**Kick-off: survey quadcopter with a magnetometer probe arm**

A national geological survey is tendering for quadcopters that map ore bodies and buried iron over ground its crews can't walk. Each carries two magnetometer heads, one of them on a probe arm below the aircraft, and logs both fields with satellite position and height above ground. We plan for 100 complete systems a year.

**Given equipment.** Each head is 36 × 18 × 20 mm and has a driver module of 60 × 32 × 8 mm.

**Measuring**
- Heads at least 1.5 m apart, one above the other.
- Lower head at least 0.9 m below the rotors; both at least 0.6 m from any motor.
- In flight, no magnetic metal within 0.3 m of a head.

**Flying**
- Payload 2.7 kg, take-off mass at most 9 kg.
- At least 25 minutes in the air with both heads fitted.
- One battery failing must not bring it down.
- Heading from satellites, since a compass is no use over ore. Obstacle sensing on all six sides.
- With the probe off, it carries a 1.1 kg camera.

**Ground handling**
- It takes off and lands on level ground with both heads fitted and nobody touching it, at up to 3 g.
- Rotors included, it stands on a 1.5 m square launch pad.
- Knocks of 20 N on the upper head and 10 N on the lower do no harm.
- The aircraft itself packs down for a van without tools. Batteries change by hand and can't go in wrongly.
- It works in light rain and dust.

**Our means.** We have turning, milling, sheet metal and a finishing line in house, plus printing in powder, resin and filament. Regular suppliers do moulding, casting, forging, extrusion, composites, rubber, springs and circuit boards, and we buy motors, cells and sensors from catalogues.

# The design

**What the brief asks of the structure**

- Hover at 9 kg: 88 N, or 22 N a rotor. I size each motor for 50 N, so there is 2.3 times the weight for gusts.
- Landing: 9 kg × 9.81 × 3 / 2 = 132 N a skid, taken as 130 N.
- Knocks: 20 N on the upper head, 10 N on the lower.
- Camera: 1.1 kg at 3 g, 32 N, taken as 33 N.

**Getting a metre of probe onto the ground**

The lower head must hang far below any sensible landing gear, so landing decides the arm.

| Arm | At the brief's limits | Verdict |
|---|---|---|
| Rigid, on tall legs | Legs 1 m high; 4.6 times the bending at their tops | Too heavy |
| One hinge | 0.89 m long: fills the pad, and drags the head 0.89 m over the ground | Loses |
| Two links with a geared knee | Pod's centre moves 84 mm forward in 895 mm of rise | Chosen |

The upper link hangs 30.5° ahead of plumb and the lower 31° behind it. The knee is therefore already bent, and the ground's push has a lever of about 220 mm to fold it. Two 4 mm stays make a parallelogram with the upper link and keep the knee plates upright. Equal toothed sectors, module 1.5 on 42 mm centres, make the lower link mirror the upper. Nothing is driven: weight opens the arm and the ground folds it through 59°. A rubber sleeve in an arc slot stops the root at both ends, lugs at the knee carry the hanging link, and felt washers damp the swing.

The upper head stands on a mast. The mast's axis is 8 mm outside the hull's side, so its lead drops straight down without piercing the lid.

**Rotors for 25 minutes on a 1.5 m pad**

| Propeller | Result |
|---|---|
| 16 inch | Ideal hover power up 31%: about 22 minutes |
| 21 inch | About 29 minutes, 1.25 m overall |
| 28 inch | At least 1.48 m overall, with the same gap between rotors: about 10 mm to spare each side |

I take 21 inch. The rotors hang under the arms, which leaves the top of each motor housing free for an antenna that no blade passes over. The two rear ones carry satellite antennas about 0.66 m apart, for heading.

Each rotor is direct drive. With a figure of merit of 0.6, 22 N takes 234 W at about 3,600 rpm, or 0.62 N·m, against 0.9 rated. Full thrust takes 797 W at 5,400 rpm, or 1.4 N·m, against a 1.5 peak. The shaft runs in two 696 bearings.

**Arms that fold and still carry 50 N**

The arm tube is 20 × 18 mm carbon. At the hinge end of the front arm, 50 N × 260 mm = 13 N·m on 270 mm³ gives 48 MPa, and the tip rises about 1 mm. The hinge pin isn't needed to carry flight loads: an M32 × 1.5 union nut pulls tongue and fork face to face. Six turns free it, it slides back, and the arm folds 114.5°. The rear hinges are canted 20°, so those motors rise about 83 mm as they fold. They go first, then the front pair.

Inside the body, each fork's tail sits in an aluminium block. The block bears on the deck above and is screwed to one 2 mm tie plate 32 mm below. That plate joins all four arms and both legs, so the moulding takes push and the metal takes pull.

**Legs**

Struts are 22 × 20 mm and splay 26°. Landing gives 130 × sin 26° × 230 mm = 13.1 N·m, or 40 MPa. An M28 sleeve releases each leg by hand.

**Two packs, one way in**

Each 12-cell pack holds 5.9 Ah. An ideal diode for each stops a dead pack from draining the other. Hover in survey trim takes about 900 W, or 20 A, against 60 A from one pack; full thrust on one pack isn't available. It would ask at least 4 × 797 W / 46 V = 69 A, before motor losses and electronics, and the pack could cut out in the air, so the flight controller holds back the motors to keep the pack's total below 60 A once the other drops out. That leaves less thrust for gusts. Runners on the packs and bars in their bays refuse a pack that is rolled over or tail first. One lock turns 90° and holds both.

**Pieces and processes at 100 systems a year**

| Pieces | Material | Process, and what it asks |
|---|---|---|
| Chassis | PA6-GF30 | Moulded; parts in the arms' plane, 0.6° draft |
| Hull, battery cases | PC-ABS V0 | Moulded; flame-retardant beside the cells |
| Blades, 400 of each hand | PA6-GF30 | Moulded, paired on a balance |
| Motor housings | Aluminium A356 | Investment cast with 2 mm walls; bore and faces machined |
| Forks, tongues, sleeves, leg fittings, motor bases and bells | Aluminium 6061-T6 | Turned, some also milled; anodised |
| Root blocks; tie | Aluminium 6061-T6 | Sawn bar; laser-cut sheet |
| Arm, leg, link and mast tubes, stays | Carbon fibre in epoxy | Sawn, most drilled in jigs |
| Covers, brackets, probe sockets, knee plates, pods, computer and driver boxes | PA12 | Powder printed; no tooling |
| Motor shafts | Stainless 420 | Turned, hardened, ground |
| Axles; stay pins | Acetal; brass | Turned |
| Skid caps; gaskets; washers | EPDM; foam; felt | Moulded; cut |

**Bought parts**

Stators and magnet rings, speed controllers, cells, satellite receiver, twelve vision cameras, a pilot camera, six rangers, laser altimeter and connectors. Fasteners on the probe links, the pods and the mast are titanium, for the heads' sake.

**Leads through things that fold**

Arm leads pass beside the hinge pin through a rounded window, and their slack lies coiled in the tube. Head leads run inside the links and mast, with a loop at the knee, to a driver box under the belly. A computer on the right leg logs both heads and the altimeter.

**Assembly and service**

1. Fit root blocks, forks, leg brackets and vision computer to the chassis; then the hull and, from below, the power board.
2. Build up the arms, then screw on the tie and close the belly.
3. Plug leads into the vision computer from above; fit gasket and lid.
4. Add camera bracket, batteries, probe arm, legs, leg computer, mast and propellers.

Once their leads are unplugged, the probe comes off with four screws and the mast pulls out of one clamp.

**Check against the brief**

| Target | Verdict |
|---|---|
| Heads 1.5 m apart | Met: 1.86 m, but 78 mm out of plumb |
| Lower head 0.9 m below rotors | Met: about 1.05 m below the lowest blade tip |
| 0.6 m from motors | Met: the upper head is 0.81 m from the rotor motors and about 0.61 m from the cooling fan's small motor; the lower head is over 1 m from them all. A mast 160 mm shorter would leave only 0.45 m to the fan, but the longer one gives a knock more leverage on its foot and on the standing aircraft |
| Magnetic metal 0.3 m away | Met: about 0.58 m to the lid's steel screws |
| Take-off 9 kg, payload 2.7 kg | Survey trim is budgeted at 7.9 kg. Adding up the pieces suggests 8.3, so full payload would be 9.4: missed by 0.4 kg, and a little more with the larger skids, until weight comes out. Chassis, hull and the arms' aluminium fittings must give it up; what each can spare, at some cost in stiffness, has to be worked out |
| 25 minutes | To be tested: 2 × 5.9 Ah × 46 V × 80% / 900 W × 60 min/h = 29 at 7.9 kg, or about 27 at 8.3 kg |
| One battery failing | Current suffices for hover; to be tested |
| Satellite heading, obstacle sensing, logging | Fitted; to be tested |
| 1.1 kg camera | Bracket rods at about 3.5 MPa along their length; their bending and the dampers to be tested |
| Unaided landing, 3 g | Struts hold, on wider skids too: 130 N × 0.21 m = 27 N·m, or 82 MPa, and 246 if a pin hole trebles it, against about 400 for such carbon in compression; the arm's folding, the nylon leg brackets and the struts' twist when a skid lands on one end to be tested. The folded pod clears level ground by 9 mm, so a higher stone bears on the arm |
| 1.5 m pad | Met: about 1.25 m each way |
| Knocks | Tubes hold: mast 66 MPa, links at most 62, so under 200 at a pin hole, against the struts' 400. Nylon joints to be tested. Standing: missed, since a steady 20 N on the upper head tips the aircraft, with 20 N × 1.0 m = 20 N·m against 7.9 kg × 9.81 × 0.16 m = 12 N·m. The skids must reach 0.30 m each way from the centre of gravity with the probe folded, for 23 N·m |
| Packing and batteries by hand | Arms, blades and batteries: met, once the outside leads are unplugged. The right leg's nut sits close beside the leg computer; its grip is to be tested |
| Given heads and drivers | Met: the heads' pockets are 36.3 × 20.3 mm, and the box's bay of 32.2 × 18 mm takes both drivers, 8 mm thick each |
| Rain and dust | Gaskets, meshes and drains fitted; to be tested |

The folding probe needs the room under the camera bracket, so the two never fly together; the brief asks for the camera only with the probe off. The knee's nylon teeth run dry, and their wear in dust is unproven. That stays open: the knee must be folded in dust before release, and its teeth need a cover if they wear.

**To do next**

The model that follows has neither the lighter pieces nor the larger skids yet, and all four steps hold up its release.

1. Try the current limit on a tether with one pack switched off.
2. Weigh the pieces, and redraw the heaviest.
3. Redraw the skids longer and wider apart at their present height, with the leg computer well clear of the blades and the altimeter level.
4. Fold the knee in dust, and cover its teeth if they wear.

design.py (build123d, millimetres) builds the pieces and their assembly, and ends with product, the parts list, where each made piece names the folder of its shop programs. Its other words: bodies: what moves as one, the first standing still; joins: how the copies of a body hold; joints: a tree, each at 0 in the pose drawn; stops: copies that meet at the end of a range; loops: pins that close a linkage; couples: gears, screws, belts and cables; followers: pushed along until they touch; cables: drawn only; order: each copy with the way it comes from, and how far; show: about six seconds of the product at work; stands: false if it is held, hung or bolted down; yearly: how many are made in a year; spec: the ratings, loads, sizes and flows of such a product; drives: what moves each axis; tools: tool points with their payload; balances: it walks, flies, swims or balances. Part 1 of 4:

FILE: design.py
"""Survey quadcopter with a self-folding magnetometer arm below and a second sensor on a mast.

The nose points to +x. Heights on the aircraft are measured from the plane of the rotor arms.
"""
from functools import cache
from math import acos, atan, atan2, cos, degrees, hypot, pi, radians, sin, sqrt, tan

from build123d import *


# Fits and fasteners
WALL, HULL_WALL, DRAFT = 2.5, 2, 0.6
WALL_FILLET, RIB_FILLET = 1.3, 0.7  # inside corners of mouldings
SHUT_OFF = 5  # degrees that a mould's steel leans where it shuts on steel
PRINT_PLAY = 0.3  # running fit in printed nylon, on the diameter
GLUE_GAP = 0.2  # bonded seat, on the diameter
PRESS = 0.03  # steel pin or shaft in a reamed hole, on the diameter
LEAD_IN = 0.5
M3, M3_CLEAR, M3_NUT, M3_NUT_HIGH, PINCH_NUT_SEAT = 3, 3.4, 5.5, 2.4, 3.5
PILOT, SMALL_PILOT, SMALL_CLEAR = 2.3, 1.7, 2.5  # for 2.9 and 2.2 thread-forming screws
INSERT_D, INSERT_LONG = 4, 5
BOSS = 8
WAVE_GAP, PANEL_NUT = 0.7, 2
GASKET, GASKET_FITTED, MESH = (1.8, 1.5), 1, 0.3  # width and free thickness of the foam
DOWEL_HOLE = M3 + GLUE_GAP / 2  # for the bonded pins and set screws that clock a tube

# Body
BELLY, FLOOR, RIM, DECK, TRAY, SEAM, TOP = -24, -21, -17, 20, 108, 134, 139
NOSE, BULKHEAD, SPINE_END, SPINE = 133, 47, -113.5, 17.5
BILGE = 9
CHASSIS_PLAN = [(-126, 42), (-108, 70), (100, 70), (NOSE, 34)]
NOSE_PLAN = [(BULKHEAD, 65), (100, 65), (NOSE, 33)]
TRAY_PLAN = [(-120, 55), (-108, 67), (100, 67), (NOSE, 34)]
HULL_SIDE, HULL_TAIL = TRAY_PLAN[1][1], TRAY_PLAN[0][0]
BELLY_SCREWS = [(-112, 0), (-50, -56), (-50, 56), (78, -56), (78, 56)]
HULL_SCREWS = [(-95, 0), (-20, 0), (64, -56), (64, 56), (117, -18), (117, 18)]
LID_SCREWS, LID_SIDE_SCREW, LID_SEAT = [(x, y) for x in (-98, -30, 41) for y in (-57, 57)], (90, 129), TOP - 2.5
SPRUE_AT, SPRUE_HOLE = (8, 0), 6
DRAINS = [(x, y) for x in (-84, 88) for y in (-34, 34)]
DECK_RIBS_X, DECK_RIB_Y, LONG_RIB, RIB_LOW = (-78, 70), 46, (-97.4, 87.5), 10
PACK_HATCH, NOSE_HATCH, SPINE_HATCH, KERB = (77.5, 26), 118, -66, (1.5, 6)
HATCHES = [(NOSE_HATCH - 7, NOSE_HATCH + 7, -11, 11), (SPINE_HATCH - 9, SPINE_HATCH + 14, -11, 11),
           *((PACK_HATCH[0] - 5.5, PACK_HATCH[0] + 5.5, side * PACK_HATCH[1] - 9.5, side * PACK_HATCH[1] + 9.5) for side in (-1, 1))]  # these two pass an XT60 plug
VENT_X, VENT_Z, VENT_PITCH, VENTS, NOSE_SEAM, STATUS_LAMP = (56, 84), 34, 5, 13, 90, (46, 130, 5)
OUTLET_MESH, INLET_MESH, MESH_Z, WEEP_X = (34, 68), (26, 82), 66, 95
GRILLE_Z = (28, 33, 38, 43, 86, 91, 96, 101)  # air inlet
LENS_Z, SIDE_LENS_X, SIDE_RANGER_X, REAR_LENS_Y = 124, (-57, 63), 4, 38
FRONT_LENS, FRONT_STUD, FRONT_RING = (131, 45, 110), (131, 45, 52), (137, 15, 118)
TOP_LENS_X, TOP_RANGER_X, TOP_BEACON_X, BUTTON_X = (-78, 108), 88, -60, -104
LOW_LENS, LOW_RANGER = (-86, 52), (-66, 48)  # beside and behind the probe, whose root would blind them
LENS_D, LENS_DEEP, RANGER, PILOT_LENS_D, BUTTON_D = 10, 9, (18, 7, 8), 17, 12
PAD_X = (-97, -68)

# Batteries and their lock
BATTERY_LONG, BATTERY_WIDE, BATTERY_HIGH, BATTERY_WALL, BATTERY_BEVEL = 161, 64, 81.5, 1.8, 7
RUNNER_Y, RUNNER_WIDE, RUNNER_HIGH = 40, 4, 3
GUIDE_HIGH, RAMP, RUNNER_NOSE, KEY_BARS = 2.5, 8, -15, (-104, 24)
BATTERY_Y, BATTERY_Z, CAP_LONG = 50, DECK + RUNNER_HIGH + BATTERY_HIGH / 2, 14
RIBBED_X, RIB_PITCH, RIBS = ((-82, -39), (-36, -18)), 4.5, 15
CELL, CELLS, CELLS_FROM, MANAGER_AT, TAP_SOCKETS = (130, 4.5, 68), 12, -149, (-9, 2, 0), (-17, 17)
CELL_PAD = (110, 46, 4)  # firm foam above and below the cells; the gap at their outer side is left for swelling
BLADE_PLUG, PLUG_KEY, PLUG_FLANGE, PLUG_FLOAT, PLUG_SEAT, SOCKET_SEAT, PLUG_TAIL, POLE = (12, 28, 8), 3, 2, 0.5, -3.5, 0.8, -7, 7
LOCK_HUB, LOCK_BAR, LOCK_UNDER, LOCK_HIGH, LOCK_POST, LOCK_PEG, LOCK_TURN = 30, (60, 14), 1.1, 6.7, 6, (10.5, 3), 90
DETENT_PLATE, DETENT_R, DETENT_HOLE, PLUNGER, PLUNGER_BALL, PLUNGER_END = (28, 0.8), 10, 3.5, (6, 7), 5, 2

# Electronics
BOARD = 1.6
POWER_BOARD, POWER_AT, POWER_HOLES = (124, 84), (-4, 0, 10), (20, 37)
FLIGHT_BOARD, FLIGHT_AT, FLIGHT_HOLES, DAMPER_HOLE = (72, 56), (-12, 0, 119), (30, 22), 4.3
CARRIER_BOARD, CARRIER_HOLES = (60, 84), (25, 37)
PACK_SOCKET_Y, ARM_SOCKET_Y, RAIL_SOCKET_Y, PAYLOAD_SOCKET, BUTTON_SOCKET_Y = 31, 9, 26, (-43, -23), -13
CAN_SOCKET, PACK_SIGNAL, XT60_PITCH, XT30_PITCH = (40.5, 7), (40, 16.5), 7.2, 5
CARRIER_SOCKETS, CARRIER_JACKS = [(-13, 37), (0, 37), (12, 37), (23.6, 28), (-14, -37)], [(-2, 2), (24, -13)]
RECEIVER, RECEIVER_AT, RECEIVER_SOCKET = (36, 24, 6), (-82, 30, TRAY + WALL), (11.5, 16)
CORE_POST, STANDOFF, CORE_WIDE, CORE_ROW = 27, 60, 80, 35.5
CORE, CORE_AT, CORE_HOLES = (54, 60, 6), (82, 0, CORE_POST + STANDOFF), (23.5, 25)
SINK_BASE, SINK_HIGH, SINK_FINNED, SINK_SLOT, SINK_PITCH, SINK_SLOTS = 3, 13, 39, 3, 4.5, 6
FAN, FAN_THICK, FAN_HOLES = 40, 10, 16
ADAPTER_AT, ADAPTER_SCREWS = (14, -50, TOP), 12

# Rotor arms: where the line crosses the centre, heading, hinge and motor along it, cant of the hinge
FRONT_ARM = dict(x=77, heading=59, hinge=139, motor=417, cant=0, inner=45)
REAR_ARM = dict(x=-84, heading=124, hinge=123, motor=376, cant=20, inner=38)
ARM_TUBE, ARM_BORE, STUB, STUB_CORNER = 20, 18, 32, 9
BARREL, LOCK_THREAD, FINE_PITCH, FORK_THREAD = 30, 32, 1.5, (-24, -13)  # M32 x 1.5 on the fork; the sleeve is a union nut over the tongue
FORK_SPIGOT, FORK_TAIL, FORK_BORE, FORK_WAY, FORK_FLANGE = 26, 20, 16, 13, 34
FORK_END, FORK_HEEL, FORK_SEAT, FORK_NECK, FORK_STEP, FORK_SCREWS = -101, -81, -32, -27, -20, (-51, -39)
ROOT_WIDE, ROOT_HIGH, ROOT_CORNER, ROOT_TAP = 28, 32, 1, 7.5  # the bar's round edges clear the gussets' fillets
ROOT_SCREWS = [(x, y) for x in (FORK_END + 4.5, FORK_HEEL - 4.5) for y in (-10.5, 10.5)]
PIN_OFF, PIN_D, PIN_LONG, BUSH_D, EYE, REACH, TONGUE, TONGUE_PLAY = 8, 4, 20, 5.5, 4.5, 7, 10, 0.2
FLAT_END, TONGUE_NOSE, TONGUE_HEEL, TONGUE_STEP, TONGUE_END, TONGUE_PEG = 12, 6, 4, 18, 48, 42
WINDOW, WINDOW_CORNER, WINDOW_END = (-8, PIN_OFF - TONGUE_NOSE), 3, 16  # passes an XT30 plug
SLEEVE_D, SLEEVE_RIM, SLEEVE_ENDS, SLEEVE_GROOVES, SLEEVE_TRAVEL = 36, (39, 3), (-22, 23), (-8, 2), 36
DRAG_RING, DRAG_GROOVE = (19.5, 1.5), (22.4, 19.5, 2)  # O-ring; its groove's diameter, start and width
RING_LEAD = (1.5, 15)  # length and angle of the O-ring's lead-in on each end of the tube (ISO 3601-2)
FOLD = 2 * degrees(atan(REACH / EYE))

# Motor housing, measured from where the motor's axis crosses the arm's
MOTOR_TILT, TUBE_END, CLAMP_D, CLAMP_END = 4, -4, 27, -40
PINCH_X, PINCH_Z, PINCH_TOP, CLAMP_SLITS, SLIT, SLIT_FLOOR = (-31.5, -15), 13.5, 17.7, (-22.5, -7), 1.5, 1.5
HEAD_PEG, AERIAL_SCREW, AERIAL_SEAT, ROOM_FROM, CAST_STOCK, CORED = -20, (21, 25), 12.9, 4, 0.6, (16, 1.2)
FLANGE_TOP, MOTOR_TOP, COLUMN_TOP, COLUMN_OUT, COLUMN_WALL = -14, -17, 28, 34, 2
COLUMN = [(FLANGE_TOP - 1, -7, 15.5), (14, -5, 15.5), (20, 5, 14), (COLUMN_TOP, 8, 13)]  # height, inner face, half width
CREASE = [(1, FLANGE_TOP - 1), (26, FLANGE_TOP - 1), (26, -8), (14, 6), (1, 6)]
LINER, LINER_FROM = (CORED[0] - GLUE_GAP, 14, 8), -3  # keeps the leads off the casting
LAMP, LAMP_Z = (12, 27, 3), 6
CONTROLLER, CONTROLLER_AT = (18, 7, 32), (18, 11, FLANGE_TOP)  # the middle of its heat spreader's lower edge
AERIAL_X, RADOME_TOP, RADOME_TIP, DISH, DOME_TOP, DOME_D = 23, 88, 18, (33, 36), 74, (50, 46, 39)

# Motor
MOTOR_D, BASE_D, BASE_LOW, BASE_PILOT, STATOR_SEAT, STATOR_STOP = 67, 66, -21.5, 20, 20, 23
MOTOR_SCREWS = [(x, y) for x in (-10, 10) for y in (-22, 22)]
BASE_VENTS, BASE_VENT_D, LEAD_HOLE_X, LEAD_HOLE_D = [(x, side * y) for x, y in ((-19, 16), (0, 24), (18, 21)) for side in (-1, 1)], 8, 16, 7
STACK, STATOR_D, SLOTS, MAGNETS, YOKE, YOKE_BORE = (-35, -26), 60, 24, 28, (-38, -22), 64.6
BEARING_D, SHAFT_D, BEARING_WIDE, BEARINGS_Z, BEARING_LIP = 15, 6, 5, (-41, -20), 12.5  # 696
BELL_LOW, BELL_FLOOR, BELL_BORE, BELL_HUB, BELL_HUB_END, BELL_VENT_R, BELL_VENT_D = -48, -43, 61, 12, -55, 20, 13
BELL_VENTS = (45, 90, 135, 225, 270, 315)
BEARING_SEAT, GROMMET_BORE, GROMMET_LIP = BEARING_D - 0.015, 5.4, 8.6
COLLAR_D, SPACER_BORE, SHAFT_TAP, SHAFT_SHORT, SHAFT_WASHER = 8, 6.1, 8, 0.6, (3.2, 9, 1)

# Propeller, 21 x 10 inch
BLADE_PIVOT, BLADE_BOSS, BLADE_EYE, BLADE_ROOT, BLADE_NECK = 23, 10, 12, 6, 26
HUB_PLATE, HUB_WIDE, HUB_BLOCK, CLAMP_PLATE = 2.5, 20, BLADE_PIVOT - BLADE_EYE - 0.2, 2
CLAMP_PLATE_WIDE, CLAMP_PLATE_HOLE = 18, 8
HUB_HIGH = HUB_PLATE + BLADE_ROOT + WAVE_GAP
BLADE_ROWS = [  # radius, chord, blade angle, thickness, share of the chord ahead of the pivot line
    (58, 23, 8, 4.4, 0.47), (70, 35, 18, 4.3, 0.42), (90, 46, 22, 4, 0.38), (115, 47, 19, 3.6, 0.37), (145, 43, 16, 3.1, 0.37),
    (180, 37, 13, 2.6, 0.37), (215, 30, 11, 2.2, 0.37), (242, 23, 10, 1.8, 0.35), (258, 16, 9, 1.5, 0.3), (266.5, 8, 9, 1.3, 0.1)]
BLADE_EDGE, BLADE_FOLD = 0.9, 91
GATE_FLAT = BLADE_EYE - 0.8  # on the eye's heel: the gate's vestige stays inside the circle that the eye sweeps

# Legs, measured up the strut from the arm plane
LEG_Y, SPLAY, SKID_AT, STRUT_D, STRUT_BORE = 63, 26, -288, 22, 20
SKID_D, SKID_BORE, SKID_LONG, CAP_D, CAP_HIGH, CAP_END = 16, 14, 324, 23, 22, 3
LEG_BOSS, LEG_SPIGOT, LEG_TOP, LEG_SEAT, LEG_THREAD, LEG_MOUTH, LEG_PLUG, LEG_PIN = 32, 26, -12, -38, 28, -54, 20, -27
LEG_NOTCH, NOTCH_PLAY, LEG_SCREWS = (17, 9), 0.25, [(x, y) for x in (-12.5, 12.5) for y in (-62.5, -53)]
TIE, TIE_Z, TIE_SCREWS, TIE_HOLE, TIE_CORNER, LEG_PIN_LONG = (20, 107, 2), DECK - WALL - ROOT_HIGH, (5.5, 48.5), 3.2, 2, 30
TIE_WINDOWS, TIE_WINDOW_D, STRUT_PINS = [(-94, 0), (92, 0)], 18, (-73, -258)
LEG_RING, LEG_RING_D, LEG_NUT_D, LEG_NUT, LEG_SLOT = 4, 25.5, 33, (-62, -44), 3.1
TEE_TOP, TEE_D, TEE_LONG, STRUT_END = -243, 27, 48, -277
CASE_AT, CASE, CASE_BACK, CASE_LID, CASE_WALL, SADDLES, CLAMP_SCREW, CLAMP_WIDE = -108, (82, 106), -19, -47, 2, (-32, 22), 16, 14
CASE_FACE, CASE_SCREWS, CARRIER_Y, PORT_Y, PORT_D = -51, (35.5, 47.5), -28.5, -38, 8
TOP_PORTS, SIDE_PORT, LOW_PORT, JACKS, JACK_D, CASE_EYE = (-15, 0, 25), 36, -22, (20, -22), 6.35, (18, -6)
BREATHER, PORT_COVER, CASE_LAMPS, LAMP_Y, LIGHT_PIPE = 14, (-11, 4), (13, 19), -33, (3, 10)
ALTIMETER_CLAMP, ALTIMETER_AT, ALTIMETER, ALTIMETER_SCREWS = -230, (10, -113, -184), (50, 28, 20), 19
COIL, COIL_TURNS = (-214, -168), 9

# Payload bracket
BRACKET_Y, BRACKET_TOP, STRUT = 27, 4, 5.5
BRACKET_FEET, BRACKET_EARS = [(104, -18), (104, 18)], [(-18, 0), (18, 0)]
FRONT_SEAT, REAR_SEAT, BRACKET_KNOT = (198, 60, -67), (84, 55, -58), (150, 38, -50)

# Probe arm
ROOT, UPPER_SLOPE, LOWER_SLOPE, PROBE_FOLD = (-10, 0, -93), 30.5, 31, 59
UPPER_LONG, LOWER_LONG, ROOT_OFF, KNEE_OFF = 610, 492, 26, 35
LINK_D, LINK_BORE, SOCKET, SOCKET_IN, SOCKET_OUT, SOCKET_CAP, CROSS_PIN = 16, 14, 23, 10, 26, 3, 4
MODULE, TEETH, BACKLASH = 1.5, 28, 0.25
KNEE_SPAN = MODULE * TEETH
AXLE_D, AXLE_LONG, AXLE_BORE, AXLE_PILOT, AXLE_BOLTS, BOLT_LEAN = 20, 24, 5, 3, 6, -32
CHEEK, KNEE_R, HUB_RECESS = 4, 21, (25, 1)
STAY_AT, STAY_D, STAY_PIN, STAY_EYE, STAY_EYE_THICK, STAY_GRIP, STOP_D = (18, 24), 4, 6, 12, 6.5, (8, 22), 10
FELT, FELT_FITTED, STAY_TAP = (AXLE_D + 0.5, AXLE_D + 12, 1.5), 1.25, 8
KNEE_STOP, LEAD_CLIP, LEAD_D = (14, 25), (-12, 21, -31.5), 3
STAY_Y = AXLE_LONG / 2 + CHEEK + PRINT_PLAY + STAY_EYE_THICK / 2
STAY_END = STAY_Y + STAY_EYE_THICK / 2 + 0.2
YOKE_PLATE, YOKE_SCREWS = (-32, 48, 37.5, 4), [(x, y) for x in (-24, 40) for y in (-29, 29)]
YOKE_CHEEK = [(-22, -27), (-8, -50), (-8, -62), (-31, -86), (-30, -108), (-14, -120), (3, -122), (26, -111), (18, -62), (18, -50), (32, -27)]
DRIVER_BOX, DRIVER_AT, DRIVER, DRIVER_SCREWS = (42, 22, 84), (45, 50, BELLY), (32, 8, 60), ((18, 44), (64, 30))
ENTRY_Z = -14
BOX_MESH, BOX_MESH_Z = (31, 16), -37  # keeps dust out of the box's vents, and lets water drain
DRIVER_FOOT = 2 + MESH - DRIVER_BOX[2]

# Pods and mast
HEAD, HEAD_X, HOLDER_WIDE, POD_WIDE, POD_GAP, POD_SCREWS, POD_SCREW_Z = (36, 18, 20), -31, 21, 27.4, 6.5, (-35, -13), 14.5
POD_RIB, POD_GRIP, POD_SEAT = 18.5, 24, POD_WIDE / 2 - 1.8
POD_LIP = (-49, 12.4)  # where the bumpers' wall over the holder's nose ends, blunt
HEAD_Y, POCKET_FLOOR, HEAD_PAD, HEAD_PAD_Z = (HEAD[1] - HOLDER_WIDE) / 2, 9.2, (30, 6, 2.5), 6.5
HEAD_PLUG, HEAD_PLUG_Z, HOLDER_PIN = (5, 7, 3), -5, (8, 20)  # the plug is small enough to pass the cross pins
POD_DRAIN_X, POD_DRAIN_D = -3, 4  # lets out the rain that runs down inside the lower link
POD_OUTLINE = [(-56, -6), (-39, -26), (12, -26), (28, -3), (27, 10), (12, 26), (-39, 26), (-56, 6)]
CAP_OUTLINE = [(-66, 3), (26, 3), (23, 11), (6, 25), (-48, 25), (-63, 11)]
POD_BOSS = (0, -7, 17)
MAST_AT, MAST_FOOT, MAST_POD, MAST_COLLAR, MAST_END = (45, 75), (143, 178), 731, (-48, -30), -18  # high enough to keep the head 0.6 m from the fan's motor
FOOT_X = (28, 62)
FOOT_SCREWS = [(x, y) for x in FOOT_X for y in (20, 48)]

ADD, CUT, COMMON = Mode.ADD, Mode.SUBTRACT, Mode.INTERSECT
LOW = (Align.CENTER, Align.CENTER, Align.MIN)
SIDE = Plane(origin=(0, 0, 0), x_dir=(1, 0, 0), z_dir=(0, -1, 0))  # sketches in x and z


# Features
def polar(r, angle, about=(0, 0)):
    return about[0] + r * cos(radians(angle)), about[1] + r * sin(radians(angle))


def corners(x, y):
    return [(i * x, j * y) for i in (-1, 1) for j in (-1, 1)]


def both_sides(half):
    return [(x, -y) for x, y in half] + half[::-1]


def oblong(x0, x1, y0, y1):
    return [(x0, y0), (x1, y0), (x1, y1), (x0, y1)]


def outline(points, on=Plane.XY, r=0, inset=0):
    with BuildSketch(on) as sketch:
        Polygon(*points, align=None)
        if inset:
            offset(amount=-inset, kind=Kind.INTERSECTION)
        if r:
            fillet(sketch.vertices(), r)
    return sketch.sketch


def prism(points, low, high, mode=ADD, on=Plane.XY, r=0, inset=0):
    extrude(outline(points, on.offset(low), r, inset), high - low, dir=on.z_dir, mode=mode)


def block(x0, x1, y0, y1, z0, z1, mode=ADD, r=0, on=Plane.XY):
    prism(oblong(*sorted((x0, x1)), *sorted((y0, y1))), *sorted((z0, z1)), mode, on, r)


def tiers(points, levels, mode=ADD, on=Plane.XY, r=0):
    """A body of one outline, set in by so much at each height."""
    loft([outline(points, on.offset(z), r, inset) for z, inset in levels], ruled=True, mode=mode)


def rod(a, b, d, mode=ADD):
    way = Vector(b) - Vector(a)
    with Locations(Plane(a, z_dir=way)):
        Cylinder(d / 2, way.length, align=LOW, mode=mode)


def posts(spots, d, low, high, mode=ADD, on=Plane.XY):
    with BuildSketch(on.offset(min(low, high))) as sketch:
        with Locations(*spots):
            Circle(d / 2)
    extrude(sketch.sketch, abs(high - low), dir=on.z_dir, mode=mode)


def holes(spots, d, low, high, on=Plane.XY):
    posts(spots, d, low, high, CUT, on)


def lean(high):
    """What a moulded face gives way over that height."""
    return abs(high) * tan(radians(DRAFT))


def bosses(spots, d, root, tip, mode=ADD, on=Plane.XY):
    """Drafted posts, d across at the tip."""
    for x, y in spots:
        turned([(0, root), (d + 2 * lean(tip - root), root), (d, tip), (0, tip)], mode, Plane(on.location * Pos(x, y, 0)))


def rib(x0, x1, y0, y1, root, tip, mode=ADD, on=Plane.XY):
    """A drafted block, of these sizes at the tip."""
    tiers(oblong(*sorted((x0, x1)), *sorted((y0, y1))), [(root, -lean(tip - root)), (tip, 0)], mode, on)


def hexagons(spots, flats, low, high, mode=ADD, on=Plane.XY):
    with BuildSketch(on.offset(min(low, high))) as sketch:
        with Locations(*spots):
            RegularPolygon(flats / 2, 6, major_radius=False)
    extrude(sketch.sketch, abs(high - low), dir=on.z_dir, mode=mode)


def turned(profile, mode=ADD, on=Plane.XY):
    """Revolves (diameter, height) points about the plane's normal."""
    across = Plane(on.origin, x_dir=on.x_dir, z_dir=-on.y_dir)
    revolve(outline([(d / 2, z) for d, z in profile], across), Axis(on.origin, on.z_dir), mode=mode)


def seat(mouth, way, d, deep):
    """A flat-bottomed bore with a lead-in."""
    turned([(0, 0), (d + 2 * LEAD_IN, 0), (d, LEAD_IN), (d, deep), (0, deep)], CUT, Plane(mouth, z_dir=way))


def bore_to_point(d, mouth, floor):
    """Profile of a drilled hole, from its point to its mouth."""
    cone = d / 2 / tan(radians(59))
    return [(0, floor + (cone if floor > mouth else -cone)), (d, floor), (d, mouth)]


def facing(point, way, x=None):
    return Location(Plane(point, x_dir=x, z_dir=way))


UP, DOWN, AHEAD, ASTERN, LEFT, RIGHT = (0, 0, 1), (0, 0, -1), (1, 0, 0), (-1, 0, 0), (0, 1, 0), (0, -1, 0)

# Places, on the aircraft. Arms run front right, front left, rear right, rear left.
ARMS = [(FRONT_ARM, -1), (FRONT_ARM, 1), (REAR_ARM, -1), (REAR_ARM, 1)]
ARM_NAMES = ["front right", "front left", "rear right", "rear left"]
SPIN = [1, -1, -1, 1]  # anticlockwise from above
BLADE_HEADING = [140, 38, 38, 128]
ARM_LINES = [Pos(arm["x"], 0, 0) * Rot(Z=side * arm["heading"]) for arm, side in ARMS]
HINGES = [line * Pos(arm["hinge"], 0, 0) * Rot(X=arm["cant"] if (side > 0) == (arm is FRONT_ARM) else 180 - arm["cant"]) for line, (arm, side) in zip(ARM_LINES, ARMS)]
FORK_TOPS = [hinge * Rot(X=0 if hinge.z_axis.direction.Z > 0 else 180) for hinge in HINGES]
ROOTS = [line * Pos(arm["hinge"], 0, 0) for line, (arm, _) in zip(ARM_LINES, ARMS)]
MOTORS = [line * Pos(arm["motor"], 0, 0) * Rot(Y=-MOTOR_TILT) for line, (arm, _) in zip(ARM_LINES, ARMS)]
ROTORS = [motor * Rot(Z=heading - side * arm["heading"]) for motor, heading, (arm, side) in zip(MOTORS, BLADE_HEADING, ARMS)]
BLADES = [rotor * Rot(Z=turn) * Pos(BLADE_PIVOT, 0, BELL_LOW - HUB_PLATE - BLADE_ROOT / 2) for rotor in ROTORS for turn in (0, 180)]
BATTERIES = [Pos(BULKHEAD, side * BATTERY_Y, BATTERY_Z) * Rot(X=90 + 90 * side) for side in (-1, 1)]
LEG_BRACKETS = [Rot(Z=turn) for turn in (0, 180)]
LEGS = [bracket * Pos(0, -LEG_Y, 0) * Rot(X=-SPLAY) for bracket in LEG_BRACKETS]
LOCK = facing((SPINE_END, 0, BATTERY_Z), ASTERN, LEFT)
PLUNGERS = [LOCK * Pos(0, side * DETENT_R, 0) for side in (-1, 1)]
PEG_AT, BALL_Z = polar(LOCK_PEG[0], LOCK_TURN / 2), DETENT_PLATE[1] + sqrt(PLUNGER_BALL ** 2 - DETENT_HOLE ** 2) / 2
COMPUTER = LEGS[0] * Pos(0, 0, CASE_AT)
CLAMP_CAPS = [*(COMPUTER * Pos(0, 0, z) for z in SADDLES), LEGS[0] * Pos(0, 0, ALTIMETER_CLAMP) * Rot(Z=180)]
PORTS = [*(facing((x, PORT_Y, CASE[1] / 2), UP) for x in TOP_PORTS), facing((CASE[0] / 2, PORT_Y, SIDE_PORT), AHEAD), facing((LOW_PORT, PORT_Y, -CASE[1] / 2), DOWN)]
AERIAL_JACKS = [facing((CASE[0] / 2, PORT_Y - 4, z), AHEAD) for z in JACKS]
BOX_ENTRIES = [facing((-8, -DRIVER_BOX[1] / 2, ENTRY_Z), RIGHT, AHEAD), facing((11, DRIVER_BOX[1] / 2, ENTRY_Z), LEFT, AHEAD),
               facing((-DRIVER_BOX[0] / 2, 3.5, ENTRY_Z), ASTERN, UP), facing((8, -DRIVER_BOX[1] / 2, ENTRY_Z), RIGHT, AHEAD)]  # lower head, upper head, and the computer's lead to each driver
BOX_MESHES = [Pos(0, 0, 2 - DRIVER_BOX[2]), facing((2 - DRIVER_BOX[0] / 2, 0, BOX_MESH_Z), AHEAD, UP)]  # on the floor and on the rear wall
LIGHT_PIPES = [facing((x, LAMP_Y, -CASE[1] / 2), DOWN) for x in CASE_LAMPS]
HULL_LENSES = [
    *(facing((x, side * HULL_SIDE, LENS_Z), (0, side, 0)) for side in (-1, 1) for x in SIDE_LENS_X),
    *(facing((HULL_TAIL, side * REAR_LENS_Y, LENS_Z), ASTERN) for side in (-1, 1)),
    *(facing((FRONT_LENS[0], side * FRONT_LENS[1], FRONT_LENS[2]), AHEAD) for side in (-1, 1))]
LID_LENSES = [facing((x, 0, TOP), UP) for x in TOP_LENS_X]
BELLY_LENSES = [facing((LOW_LENS[0], side * LOW_LENS[1], BELLY), DOWN) for side in (-1, 1)]
HULL_RANGERS = [*(facing((SIDE_RANGER_X, side * HULL_SIDE, LENS_Z), (0, side, 0), AHEAD) for side in (-1, 1)), facing((HULL_TAIL, 0, LENS_Z), ASTERN, LEFT)]
LID_RANGER, BELLY_RANGER = facing((TOP_RANGER_X, 0, TOP), UP, LEFT), facing((LOW_RANGER[0], -LOW_RANGER[1], BELLY), DOWN, LEFT)
BEACONS = [facing((TOP_BEACON_X, 0, TOP), UP), facing((*LOW_RANGER, BELLY), DOWN)]
STATUS = facing((STATUS_LAMP[0], -HULL_SIDE, STATUS_LAMP[1]), RIGHT)
MESH_IN = HULL_WALL + lean(TRAY + 5 - MESH_Z)
OUTLETS = [Pos(sum(VENT_X) / 2, side * (NOSE_PLAN[0][1] - MESH_IN - 0.1), MESH_Z) * Rot(X=side * (90 - DRAFT)) for side in (-1, 1)]
INLET = Pos(SPINE_END + MESH_IN, 0, MESH_Z) * Rot(Z=90) * Rot(X=90 - DRAFT)
NOSE_EYES = [facing((FRONT_RING[0] - 2, side * FRONT_RING[1], FRONT_RING[2]), AHEAD) for side in (-1, 1)]

# The probe's links have their own frames: z runs along the tube, away from the knee, and x from the knee pivot toward the tube.
UPPER = Pos(ROOT) * Rot(Y=-UPPER_SLOPE) * Pos(-ROOT_OFF - KNEE_OFF, 0, -UPPER_LONG)
KNEE = Pos(UPPER.position)
LOWER = KNEE * Pos(0, 0, -KNEE_SPAN) * Rot(Y=LOWER_SLOPE) * Rot(X=180)
ROOT_HUB = UPPER * Pos(KNEE_OFF + ROOT_OFF, 0, UPPER_LONG)
POD = Pos((LOWER * Pos(KNEE_OFF, 0, LOWER_LONG)).position)
HOLDER_PIN_AT = Rot(Y=LOWER_SLOPE) * Pos(0, 0, HOLDER_PIN[0]) * Plane.YZ.location
ALTITUDE = -POD.position.Z - min(z for _, z in POD_OUTLINE)
TOP_POD = Pos(*MAST_AT, MAST_POD)
AXLES = [Pos(ROOT), KNEE, Pos(LOWER.position)]
AXLE_HOLES = [polar(AXLE_BOLTS, BOLT_LEAN + turn) for turn in (0, 180)]
STAY_TOP, STAY_LOW = (Vector(p) + Vector(STAY_AT[0], 0, STAY_AT[1]) for p in (ROOT, KNEE.position))
STAY_LONG = (STAY_TOP - STAY_LOW).length
STAY_EYES = [facing(a + Vector(0, side * STAY_Y, 0), RIGHT, b - a) for side in (-1, 1) for a, b in ((STAY_TOP, STAY_LOW), (STAY_LOW, STAY_TOP))]


# Body
def ranger_windows(rangers, deep):
    x, y = (RANGER[0] + GLUE_GAP) / 2, (RANGER[1] + GLUE_GAP) / 2
    for place in rangers:
        block(-x, x, -y, y, -deep, 1, CUT, 2, Plane(place))


def sensor_seats(lenses, ranger, deep):
    """Sleeves and openings in a cover for its cameras and ranger."""
    for place in lenses:
        posts([(0, 0)], LENS_D + 4, -deep, -1, on=Plane(place))
        seat(place.position, -place.z_axis.direction, LENS_D + GLUE_GAP, deep + 3)
    block(-RANGER[0] / 2 - 1.6, RANGER[0] / 2 + 1.6, -RANGER[1] / 2 - 1.6, RANGER[1] / 2 + 1.6, -deep, -1, on=Plane(ranger))
    ranger_windows([ranger], deep + 1)


def battery_guides(start, face, way):
    """Grooves with ramped ends. Bars across the outer lane stop a pack that is rolled over; the groove's end stops one that comes tail first."""
    tip, half = face + way * GUIDE_HIGH, (RUNNER_WIDE + PRINT_PLAY) / 2
    low, high = sorted((face - way, tip))
    for side in (-1, 1):
        for y in (-1, 1):
            edge = side * RUNNER_Y + y * half
            prism([(start, edge + y * 1.3), (start + 6, edge), (BULKHEAD - 2, edge), (BULKHEAD - 2, edge + y * 2.4), (start, edge + y * 2.4)], low, high)
        prism([(start, face), (start + RAMP, tip), (start, tip)], side * RUNNER_Y - 5, side * RUNNER_Y + 5, CUT, SIDE)
        block(BULKHEAD + RUNNER_NOSE + 0.5, BULKHEAD + RUNNER_NOSE + 2.5, side * RUNNER_Y - half - 1, side * RUNNER_Y + half + 1, low, high)
        for x in KEY_BARS:
            block(x, x + 2, side * (RUNNER_Y + half + 1), side * (HULL_SIDE - 4.5), low, high)


def keyed(grow, x0, x1, mode=ADD, on=Plane.YZ):
    """The battery connector's section, grown by so much. Two cut corners mark its plus end."""
    y, z = BLADE_PLUG[0] / 2 + grow, BLADE_PLUG[1] / 2 + grow
    prism([(-y, -z), (y, -z), (y, z - PLUG_KEY - grow / 2), (y - PLUG_KEY - grow / 2, z), (PLUG_KEY + grow / 2 - y, z), (-y, z - PLUG_KEY - grow / 2)], x0, x1, mode, on)


def plug_flange(grow, x0, x1, mode=ADD, on=Plane.YZ):
    y, z = BLADE_PLUG[0] / 2 + 2 * PLUG_FLANGE + grow, BLADE_PLUG[1] / 2 + 2 * PLUG_FLANGE + grow
    block(-y, y, -z, z, x0, x1, mode, 1, on)


def gasket_rebate(plan, r, face, on=Plane.XY):
    with BuildSketch(on.offset(face)) as sketch:
        add(outline(plan, inset=-1))
        add(outline(plan, r=r - GASKET[0], inset=GASKET[0] + 0.1), mode=CUT)
    extrude(sketch.sketch, GASKET_FITTED, dir=on.z_dir, mode=CUT)


def gasket(plan, r):
    """At its free thickness; the cover's screws squeeze it by a third."""
    with BuildPart() as part:
        prism(plan, 0, GASKET[1], r=r)
        prism(plan, 0, GASKET[1], CUT, r=r - GASKET[0], inset=GASKET[0])
    return part.part


@cache
def chassis_skin():
    """Widest in the plane of the arms, where the mould parts."""
    with BuildPart() as part:
        tiers(both_sides(CHASSIS_PLAN), [(RIM, lean(RIM)), (0, 0), (DECK - 3, lean(DECK - 3)), (DECK, 1)], r=6)
    return part.part


def deck_rib(x0, x1, y0, y1, tip):
    """A drafted rib under the deck, of these sizes at the tip, with a fillet along each side of its root."""
    under = DECK - WALL
    with BuildPart() as part:
        rib(x0, x1, y0, y1, DECK, tip)
        prism(oblong(x0, x1, *sorted((y0, y1))), under, DECK + 1, inset=-2 * RIB_FILLET)
        root = part.faces().filter_by_position(Axis.Z, under - 0.1, under + 0.1)[0].inner_wires()[0]
        fillet(root.edges().sort_by(SortBy.LENGTH)[-2:], RIB_FILLET)
    return part.part


@cache
def chassis_room():
    under = DECK - WALL
    with BuildPart() as part:
        tiers(both_sides(CHASSIS_PLAN), [(RIM, WALL), (under, WALL + lean(under - RIM))], r=4)
        fillet(part.faces().sort_by(Axis.Z)[-1].edges(), WALL_FILLET)
        for x in DECK_RIBS_X:
            add(deck_rib(x - 0.8, x + 0.8, -70, 70, RIB_LOW), mode=CUT)
        for side in (-1, 1):
            add(deck_rib(*LONG_RIB, side * DECK_RIB_Y, side * (DECK_RIB_Y + 1.7), RIB_LOW - 6), mode=CUT)
            with Locations(*ROOTS):  # gussets behind the arm stubs, which flank the root blocks
                add(deck_rib(FORK_END - 3.5, 0, side * (ROOT_WIDE / 2 + 0.3), side * (ROOT_WIDE / 2 + 1.9), 1), mode=CUT)
        with Locations(*ROOTS):  # thrust ribs
            add(deck_rib(FORK_END - 2.4, FORK_END - 0.8, -ROOT_WIDE / 2 - 1, ROOT_WIDE / 2 + 1, RIB_LOW + 1), mode=CUT)
        for root in ROOTS:  # a pad on each holds the block's edge off the fillet
            rib(FORK_END - 1.6, FORK_END - 0.1, -3, 3, DECK, RIB_LOW + 2, CUT, Plane(root))
        for x, y in BELLY_SCREWS[1:]:
            add(deck_rib(x - 0.8, x + 0.8, y, 1.25 * y, RIM + 5), mode=CUT)
    return part.part


def arm_stub(line, hinge, arm):
    """Chassis and belly cover each keep a half."""
    half, top, mouth = STUB / 2, STUB / 2 - 2 * lean(STUB / 2), arm["hinge"] + FORK_SEAT
    with BuildPart() as part:
        with BuildSketch(Plane.YZ.offset(arm["inner"])) as sketch:
            Polygon((-half, 0), (-top, -half), (top, -half), (half, 0), (top, half), (-top, half), align=None)
            fillet([v for v in sketch.vertices() if abs(v.Y) > 1], STUB_CORNER)
            if arm["cant"]:  # flats square to the fork's screws
                Rectangle(2 * STUB, STUB, rotation=(line.inverse() * hinge).orientation.X, mode=COMMON)
        extrude(amount=mouth - arm["inner"])
        prism([(mouth, 0), (mouth + 1, 0), (mouth + 1, half + 1), (mouth - lean(half + 1), half + 1)], -STUB, STUB, CUT, SIDE)
    return line * part.part


def fork_beds():
    for line, (arm, _) in zip(ARM_LINES, ARMS):
        holes([(0, 0)], FORK_SPIGOT + GLUE_GAP / 2, arm["hinge"] + FORK_HEEL - 1, arm["hinge"], Plane(line * Plane.YZ.location))


def fork_screw_holes(side):
    for top in FORK_TOPS:
        holes([(x, 0) for x in FORK_SCREWS], M3_CLEAR, 0, side * (STUB / 2 + 1), Plane(top))


def leg_notch(play):
    """Seen from the side. Above the parting its edges lean as the shut-off does"""
    half, top = LEG_NOTCH[0] + play, LEG_NOTCH[1]
    edge = [(half + lean(RIM), RIM), (half, 0), (half - top * tan(radians(SHUT_OFF)), top)]
    return edge + [(-x, z) for x, z in edge[::-1]]


@cache
def chassis_moulding():
    under, long_posts = DECK - WALL, BELLY_SCREWS + BRACKET_FEET
    power = [(POWER_AT[0] + x, y) for x, y in corners(*POWER_HOLES)]
    core = [(CORE_AT[0] + x, y) for x, y in corners(*CORE_HOLES)]
    ears = [(NOSE - 5, y) for y, _ in BRACKET_EARS]
    with BuildPart() as part:
        add(chassis_skin())
        for line, hinge, (arm, _) in zip(ARM_LINES, HINGES, ARMS):
            add(arm_stub(line, hinge, arm))
            rib(arm["inner"] - 1, arm["hinge"], -STUB / 2 - 0.25, STUB / 2 + 0.25, RIM - 1, 0, CUT, Plane(line))
        add(chassis_room(), mode=CUT)
        battery_guides(-118, DECK, 1)
        for x0, x1, y0, y1 in HATCHES:  # kerbs keep water on the deck away from the power board
            rib(x0 - KERB[0], x1 + KERB[0], y0 - KERB[0], y1 + KERB[0], DECK - 1, DECK + KERB[1])
        bosses(long_posts, BOSS - 1.5, under + 1, FLOOR)
        bosses(power, BOSS - 1.5, under + 1, POWER_AT[2])
        bosses(core, BOSS, under + 1, CORE_POST)
        bosses(ears, BOSS, under + 1, -3)
        fork_beds()
        for bracket in LEG_BRACKETS:
            prism(leg_notch(NOTCH_PLAY), 66, 72, CUT, Plane(bracket * SIDE.location))
            holes(LEG_SCREWS, M3_CLEAR, under, DECK, Plane(bracket))
        bosses(long_posts, 3.2, DECK, FLOOR + 12.5, CUT)
        bosses(ears, 4, DECK, 3, CUT)
        bosses(long_posts, PILOT - 0.1, FLOOR, FLOOR + 11, CUT)
        holes(power, PILOT, POWER_AT[2], DECK - 1.5)
        holes(core, INSERT_D, DECK, CORE_POST)
        holes(HULL_SCREWS, M3_CLEAR, under, DECK)
        for x0, x1, y0, y1 in HATCHES:
            tiers(oblong(x0, x1, y0, y1), [(under, -lean(WALL + KERB[1])), (DECK + KERB[1], 0)], CUT, r=1.5)
    return part.part


def make_chassis():
    with BuildPart() as part:
        add(chassis_moulding())
        fork_screw_holes(1)
        holes(BRACKET_EARS, PILOT, NOSE - 11, NOSE, Plane.YZ)
        holes([SPRUE_AT], SPRUE_HOLE, DECK - WALL, DECK)
    return part.part


def make_belly_cover():
    plan, inserts = both_sides(CHASSIS_PLAN), YOKE_SCREWS + list(DRIVER_SCREWS)
    with BuildPart() as part:
        for line, (arm, _) in zip(ARM_LINES, ARMS):  # the lower halves of the arm stubs, each on its piece of the chassis's wall
            block(arm["inner"], arm["hinge"], -STUB / 2 - 0.1, STUB / 2 + 0.1, RIM, 0, on=Plane(line))
        add(chassis_skin(), mode=COMMON)
        for line, hinge, (arm, _) in zip(ARM_LINES, HINGES, ARMS):
            add(arm_stub(line, hinge, arm))
        split(bisect_by=Plane.XY, keep=Keep.BOTTOM)
        add(chassis_room(), mode=CUT)
        fork_beds()
        tiers(plan, [(BELLY, BILGE), (RIM, lean(RIM))], r=6)
        tiers(plan, [(FLOOR, BILGE), (RIM, 4)], CUT, r=4)
        for side in (-1, 1):
            block(*YOKE_PLATE[:2], side * 28, side * 30, FLOOR, FLOOR + 4)
            for x0, x1 in ((-90, -58), (-42, -22), (22, 64)):  # lips that locate it in the chassis
                block(x0, x1, side * 65, side * 67.2, RIM - 1.5, RIM + 1.5)
            holes([(0, 0)], LEG_BOSS + 1, LEG_SEAT - 8, 0, Plane(LEGS[side > 0]))
        posts(inserts, BOSS + 1, FLOOR, FLOOR + 7)
        sensor_seats([*BELLY_LENSES, BEACONS[1]], BELLY_RANGER, 6)
        holes(inserts, M3_CLEAR, BELLY, FLOOR + 6)
        holes(inserts, INSERT_D, BELLY, BELLY + INSERT_LONG)
        holes(BELLY_SCREWS + BRACKET_FEET, M3_CLEAR, BELLY, FLOOR)
        holes(DRAINS, 3, BELLY, FLOOR)
        fork_screw_holes(-1)
    return part.part


@cache
def hull_room():
    """Tray, nose and spine are one hollow, open at the top."""
    ledge = TRAY + 5
    with BuildPart() as part:
        tiers(both_sides(TRAY_PLAN), [(TRAY + WALL, HULL_WALL + 2.5), (ledge, HULL_WALL), (SEAM, HULL_WALL - lean(SEAM - ledge))], r=2)
        fillet(part.edges().filter_by(lambda edge: edge.bounding_box().max.Z < ledge + 0.1 and edge.bounding_box().size.Z < 0.1), WALL_FILLET)
        tiers(both_sides(NOSE_PLAN), [(DECK, HULL_WALL + 0.1 + lean(ledge + 1 - DECK)), (ledge + 1, HULL_WALL + 0.1)], r=2)
        tiers(oblong(SPINE_END, BULKHEAD + 10, -SPINE, SPINE), [(DECK, HULL_WALL + lean(ledge - DECK)), (ledge, HULL_WALL)], r=1)
        block(-28, SPRUE_AT[0] + 12, -SPINE, SPINE, DECK, DECK + 3, CUT)  # a bridge across the spine takes the sprue
        fillet(part.edges().filter_by_position(Axis.Z, DECK + 2.9, DECK + 3.1).sort_by(SortBy.LENGTH)[-2:], WALL_FILLET)
    return part.part


def make_hull():
    nose, foot = both_sides(NOSE_PLAN), lean(TRAY + 2 - DECK)
    flight = [(FLIGHT_AT[0] + x, y) for x, y in corners(*FLIGHT_HOLES)]
    pairs = lambda spot: [(side * spot[1], spot[2]) for side in (-1, 1)]
    spine = lambda z, inset: outline(oblong(SPINE_END, BULKHEAD + 8, inset - SPINE, SPINE - inset), Plane.XY.offset(z), 3)
    with BuildPart() as part:
        loft([outline([(max(x, BULKHEAD + foot), y) for x, y in nose], Plane.XY.offset(DECK), 4), outline(nose, Plane.XY.offset(TRAY + 2), 4)], ruled=True)
        loft([spine(DECK, foot), spine(TRAY + 2, 0)], ruled=True)
        tiers(both_sides(TRAY_PLAN), [(TRAY, 3.5), (TRAY + 4, 0), (SEAM, 0)], r=4)
        prism(nose, TRAY + 2, TRAY + 4, r=4)  # the nose runs up into the tray's chamfer, and leaves no notch under it
        bays = part.edges().filter_by_position(Axis.X, SPINE_END + 5, BULKHEAD + 1).filter_by_position(Axis.Y, -RUNNER_Y, RUNNER_Y)
        fillet(bays.filter_by_position(Axis.Z, DECK + 1, TRAY + 1), WALL_FILLET)  # where spine, bulkhead and tray meet
        bosses(pairs(FRONT_LENS), LENS_D + 6, 108, FRONT_LENS[0], on=Plane.YZ)
        bosses(pairs(FRONT_STUD), 7, 112, FRONT_STUD[0], on=Plane.YZ)
        bosses(pairs(FRONT_RING), 27, NOSE - 1.5, FRONT_RING[0], on=Plane.YZ)
        bosses([(0, 0)], LOCK_POST, -1, LOCK_HIGH, on=Plane(LOCK))
        bosses([PEG_AT], LOCK_PEG[1], -1, 4, on=Plane(LOCK))
        for side in (-1, 1):
            block(*PAD_X, side * (HULL_SIDE - 1), side * (HULL_SIDE + 0.8), LENS_Z - 9, LENS_Z + 8)
        battery_guides(-111, TRAY, -1)
        add(hull_room(), mode=CUT)
        bosses(HULL_SCREWS, BOSS - 1.5, DECK, DECK + 12)
        for x, y in HULL_SCREWS:  # webs that tie the bosses to the walls
            if x > BULKHEAD + 40:
                rib(x, NOSE - 1.5, y - 1, y + 1, DECK, DECK + 10)
            else:
                rib(x - 1, x + 1, *((y, y * 63.5 / abs(y)) if y else (2 - SPINE, SPINE - 2)), DECK, DECK + 10)
            fillet(part.edges(Select.NEW).filter_by(lambda edge: DECK + 1 < edge.center().Z < DECK + 9), RIB_FILLET)
        bosses(LID_SCREWS, BOSS - 1.5, TRAY + 1, SEAM)
        for x, y in LID_SCREWS:
            rib(x - 0.6, x + 0.6, y, y * 65.5 / abs(y), TRAY + 2.3, SEAM - 3)
        bosses(flight, BOSS - 1, TRAY + 1, FLIGHT_AT[2] - 2)
        for place in HULL_LENSES[:-2]:
            holes([(0, 0)], LENS_D + GLUE_GAP, -3, 0, Plane(place))
        ranger_windows(HULL_RANGERS, 3)
        bosses(pairs(FRONT_LENS), LENS_D, FRONT_LENS[0], FRONT_LENS[0] - 21, CUT, Plane.YZ)
        bosses(pairs(FRONT_STUD), 3, FRONT_STUD[0], FRONT_STUD[0] - 9, CUT, Plane.YZ)
        bosses(pairs(FRONT_RING), PILOT_LENS_D + GLUE_GAP, FRONT_RING[0], NOSE - 6, CUT, Plane.YZ)
        holes(pairs(FRONT_RING), PILOT_LENS_D + 4, FRONT_RING[0] - 2, FRONT_RING[0], Plane.YZ)
        holes([(0, 0)], STATUS_LAMP[2] + GLUE_GAP, -3, 0, Plane(STATUS))
        for battery in BATTERIES:  # the socket's flange lies on the bay's side, so that a pack pushes it against the wall
            plug_flange(PLUG_FLOAT, -1, SOCKET_SEAT, CUT, Plane(battery * Plane.YZ.location))
            keyed(PLUG_FLANGE + PLUG_FLOAT, 0, 4, CUT, Plane(battery * Plane.YZ.location))
        for side in (-1, 1):
            with Locations(*[(sum(VENT_X) / 2, side * 63.5, VENT_Z + 2 + k * VENT_PITCH) for k in range(VENTS)]):
                Box(VENT_X[1] - VENT_X[0], 5, 2.4, mode=CUT)
            block(NOSE_SEAM - 0.5, NOSE_SEAM + 0.5, side * (NOSE_PLAN[0][1] - 0.5), side * HULL_SIDE, DECK, TRAY - 1, CUT)
            block(WEEP_X - 3, WEEP_X + 3, side * (NOSE_PLAN[0][1] - 3.5), side * HULL_SIDE, DECK, DECK + 1, CUT)  # drains the deck
            holes([LID_SIDE_SCREW], M3_CLEAR, side * (HULL_SIDE - 3), side * HULL_SIDE, SIDE)
        with Locations(*[(SPINE_END, 0, z) for z in GRILLE_Z]):
            Box(8, 22, 2.6, mode=CUT)
        holes([(0, 0)], PILOT, -4, 8, Plane(LOCK))
        bosses(HULL_SCREWS, PILOT - 0.1, DECK, DECK + 10, CUT)
        bosses(LID_SCREWS, PILOT - 0.1, SEAM, SEAM - 10, CUT)
        bosses(LID_SCREWS, 3.2, TRAY, SEAM - 12, CUT)
        holes(flight, PILOT, TRAY + 1, FLIGHT_AT[2])
    return part.part

def make_lid():
    plan, under = both_sides(TRAY_PLAN), TOP - 2
    adapter = [(ADAPTER_AT[0] + side * ADAPTER_SCREWS, ADAPTER_AT[1]) for side in (-1, 1)]
    with BuildPart() as part:
        tiers(plan, [(SEAM, 0), (SEAM + 2, 0.5), (TOP, 4)], r=4)
        tiers(plan, [(SEAM, 5), (under, 6)], CUT, r=2)
        gasket_rebate(plan, 4, SEAM)
        for side in (-1, 1):
            for x0, x1 in ((-90, -68), (-20, 30)):  # lips that locate it in the hull
                block(x0, x1, side * 62.2, side * (HULL_SIDE - HULL_WALL), SEAM - 2, SEAM + 1)
            block(LID_SIDE_SCREW[0] - 4, LID_SIDE_SCREW[0] + 4, side * 55, side * (HULL_SIDE - HULL_WALL + 0.1), LID_SIDE_SCREW[1] - 4, SEAM + 2)
        for side in (-1, 1):
            holes([LID_SIDE_SCREW], PILOT, side * 56, side * HULL_SIDE, SIDE)
        block(-45.8, -44.2, -62, 62, SEAM, under + 1)
        for x in FOOT_X:  # beams that carry the mast
            prism(both_sides([(under + 1, 62), (SEAM, 62), (SEAM - 9, 50)]), x - 1.8, x + 1.8, on=Plane((0, 0, 0), UP, AHEAD))
        posts(LID_SCREWS, BOSS + 1, SEAM, under + 1)
        posts(FOOT_SCREWS + adapter, BOSS + 1, TOP - 9, under + 1)
        sensor_seats([*LID_LENSES, BEACONS[0]], LID_RANGER, 6)
        holes(LID_SCREWS, M3_CLEAR, SEAM, TOP)
        holes(LID_SCREWS, 6.2, LID_SEAT, TOP)
        holes(FOOT_SCREWS + adapter, M3_CLEAR, TOP - 8, TOP)
        holes(FOOT_SCREWS + adapter, INSERT_D, TOP - INSERT_LONG, TOP)
        holes([(BUTTON_X, 0)], BUTTON_D + PRINT_PLAY, SEAM, TOP)
        block(ADAPTER_AT[0] - 6.1, ADAPTER_AT[0] + 6.1, ADAPTER_AT[1] - 3.6, ADAPTER_AT[1] + 3.6, SEAM - 1, TOP, CUT)
    return part.part


def make_lid_gasket():
    return gasket(both_sides(TRAY_PLAN), 4)


def battery_section():
    y, z = BATTERY_WIDE / 2, BATTERY_HIGH / 2
    return [(-y, BATTERY_BEVEL - z), (BATTERY_BEVEL - y, -z), (y, -z), (y, z), (BATTERY_BEVEL - y, z), (-y, z - BATTERY_BEVEL)]


def battery_draft():
    """Top and bottom fall away from the runners, where the mould parts."""
    y, z, runner = BATTERY_WIDE / 2 + 1, BATTERY_HIGH / 2, BATTERY_Y - RUNNER_Y
    prism(both_sides([(-y, z - lean(y + runner)), (runner, z), (y, z - lean(y - runner))]), -BATTERY_LONG - 1, 1, COMMON, Plane.YZ)


def battery_corner(ahead):
    y = BATTERY_WIDE / 2
    prism([(-BATTERY_LONG - 1, 13 - y + 1.75 * ahead), (-BATTERY_LONG - 1, -y - 1), (7 + ahead - BATTERY_LONG, -y - 1)], -BATTERY_HIGH, BATTERY_HIGH, CUT)


def battery_room():
    far_wall = BATTERY_WALL + lean(BATTERY_LONG - 4 - CAP_LONG)
    with BuildPart() as part:
        tiers(battery_section(), [(2.8 - BATTERY_LONG, far_wall), (-CAP_LONG, BATTERY_WALL)], on=Plane.YZ)
        battery_corner(3.2)
        fillet(part.edges().filter_by_position(Axis.X, -BATTERY_LONG, -CAP_LONG - 1), WALL_FILLET)
    return part.part


def make_battery_case():
    """One case serves both sides, turned over for the left; its runners let it into a bay one way only."""
    y, z, runner = BATTERY_WIDE / 2, BATTERY_HIGH / 2, BATTERY_Y - RUNNER_Y
    with BuildPart() as part:
        tiers(battery_section(), [(-BATTERY_LONG, 2), (2 - BATTERY_LONG, 0), (-CAP_LONG, 0)], on=Plane.YZ, r=2.5)
        battery_corner(0)
        battery_draft()
        add(battery_room(), mode=CUT)
        for side in (-1, 1):
            with BuildPart(mode=Mode.PRIVATE) as rail:
                prism(both_sides([(6 - BATTERY_LONG, RUNNER_WIDE / 2), (RUNNER_NOSE - 4, RUNNER_WIDE / 2), (RUNNER_NOSE, 1)]), *sorted((side * (z - 1), side * (z + RUNNER_HIGH))))
                prism([(RUNNER_NOSE, side * z), (RUNNER_NOSE, side * (z + RUNNER_HIGH)), (RUNNER_NOSE - RAMP, side * (z + RUNNER_HIGH))], -RUNNER_WIDE, RUNNER_WIDE, CUT, SIDE)
            with Locations((0, runner, 0)):
                add(rail.part)
        for x0, x1 in RIBBED_X:
            with Locations(*[((x0 + x1) / 2, -y, (k - RIBS // 2) * RIB_PITCH) for k in range(RIBS)]):
                Box(x1 - x0, 1.6, 2.2, mode=CUT)
        with Locations(*[(-BATTERY_LONG, -2, k * RIB_PITCH) for k in range(-5, 6)]):
            Box(1.6, 24, 2, mode=CUT)
    return part.part


def make_battery_cap():
    with BuildPart() as part:
        tiers(battery_section(), [(-CAP_LONG, 0), (-1.5, 0), (0, 1.5)], on=Plane.YZ, r=2.5)
        battery_draft()
        prism(battery_section(), -CAP_LONG - 4, -CAP_LONG + 1, on=Plane.YZ, r=WALL_FILLET, inset=BATTERY_WALL + GLUE_GAP / 2)
        prism(battery_section(), -CAP_LONG - 4, -WALL, CUT, Plane.YZ, inset=BATTERY_WALL + 1.5)
        posts([(MANAGER_AT[1] + a, b) for a, b in corners(20, 28)], 6, MANAGER_AT[0], -1, on=Plane.YZ)
        holes([(MANAGER_AT[1] + a, b) for a, b in corners(20, 28)], SMALL_PILOT, MANAGER_AT[0], -2, Plane.YZ)
        plug_flange(PLUG_FLOAT + WALL, PLUG_SEAT - WALL, -1)
        plug_flange(2 * PLUG_FLOAT, PLUG_SEAT, 0, CUT)  # mating pushes the plug's flange against this floor
        keyed(PLUG_FLOAT, PLUG_TAIL, 0, CUT)
    return part.part


def make_cell_pad():
    """Stuck across the edges of all twelve cells. Silicone on its back fills the case's draft, so that it doesn't spread the case"""
    return make_box(*CELL_PAD, 1)


def make_battery_lock():
    with BuildPart() as part:
        posts([(0, 0)], LOCK_HUB, LOCK_UNDER, LOCK_HIGH + 3)
        block(-LOCK_BAR[0] / 2, LOCK_BAR[0] / 2, -LOCK_BAR[1] / 2, LOCK_BAR[1] / 2, LOCK_UNDER, LOCK_HIGH, r=5)
        block(-LOCK_BAR[0] / 2 + 3, LOCK_BAR[0] / 2 - 3, -3, 3, LOCK_HIGH - 1, LOCK_HIGH + 9, r=2.5)
        holes([(0, 0)], LOCK_POST + PRINT_PLAY, 0, LOCK_HIGH)
        holes([(0, 0)], 11, LOCK_HIGH - 0.1, LOCK_HIGH + 10)
        for side in (-1, 1):
            seat((0, side * DETENT_R, LOCK_UNDER), UP, PLUNGER[0] + GLUE_GAP / 2, PLUNGER[1])
        with BuildSketch():
            with BuildLine():
                track = CenterArc((0, 0), LOCK_PEG[0], LOCK_TURN / 2, -LOCK_TURN)
            SlotArc(track, LOCK_PEG[1] + PRINT_PLAY)
        extrude(amount=4.5, mode=CUT)
    return part.part


def detent_holes():
    return [((0, 0), LOCK_POST + PRINT_PLAY), (PEG_AT, LOCK_PEG[1] + PRINT_PLAY), *((polar(DETENT_R, a), DETENT_HOLE) for a in range(0, 360, LOCK_TURN))]


def make_detent_plate():
    """Two sprung balls drop into it, locked and open: about 200 N mm"""
    with BuildPart() as part:
        posts([(0, 0)], DETENT_PLATE[0], 0, DETENT_PLATE[1])
        for at, d in detent_holes():
            holes([at], d, 0, DETENT_PLATE[1])
    return part.part


def make_payload_bracket():
    side_of = lambda p, side: Vector(p[0], side * p[1], p[2])
    with BuildPart() as part:
        block(BRACKET_FEET[0][0] - 8, NOSE + 3, -BRACKET_Y - 3, BRACKET_Y + 3, BELLY - 3, BELLY, r=2)
        block(NOSE, NOSE + 3, -BRACKET_Y - 3, BRACKET_Y + 3, BELLY - 1, BRACKET_TOP + 4)
        block(BRACKET_FEET[0][0] + 7, NOSE - 6, -20, 20, BELLY - 4, BELLY + 1, CUT, 4)
        block(-20, 20, BELLY + 4, BRACKET_TOP - 10, NOSE - 1, NOSE + 4, CUT, 4, Plane.YZ)
        middles = []
        for side in (-1, 1):
            top, low = Vector(NOSE + 3, side * BRACKET_Y, BRACKET_TOP), Vector(NOSE - 4, side * BRACKET_Y, BELLY - 3.2)
            tip, rear, knot = (side_of(p, side) for p in (FRONT_SEAT, REAR_SEAT, BRACKET_KNOT))
            middles.append((top + tip) / 2)
            heel = Vector(BRACKET_FEET[0][0] - 3, side * BRACKET_Y, BELLY - 3.2)
            for a, b, d in ((top, tip, STRUT), (low, knot, STRUT), (knot, tip, STRUT - 0.3), (knot, middles[-1], STRUT - 1.5), (top, knot, STRUT - 0.6), (knot, rear, STRUT + 0.6), (heel, rear, STRUT - 0.4)):
                rod(a, b, d)
            with Locations(knot, middles[-1]):
                Sphere(STRUT * 0.8)
            for spot, lean, low_end in ((tip, (-0.5, -0.3 * side, 1), -3), (rear, UP, -18)):  # damper seats
                posts([(0, 0)], 16, low_end, 4, on=Plane(spot, z_dir=lean))
                holes([(0, 0)], 9, low_end - 1, 8, Plane(spot, z_dir=lean))
        rod(*middles, STRUT - 1.2)
        rod(side_of(BRACKET_KNOT, -1), side_of(BRACKET_KNOT, 1), STRUT - 0.8)
        block(80, NOSE, -40, 40, BELLY, DECK, CUT)
        holes(BRACKET_FEET, M3_CLEAR, BELLY - 3, BELLY)
        holes(BRACKET_EARS, M3_CLEAR, NOSE, NOSE + 3, Plane.YZ)
    return part.part
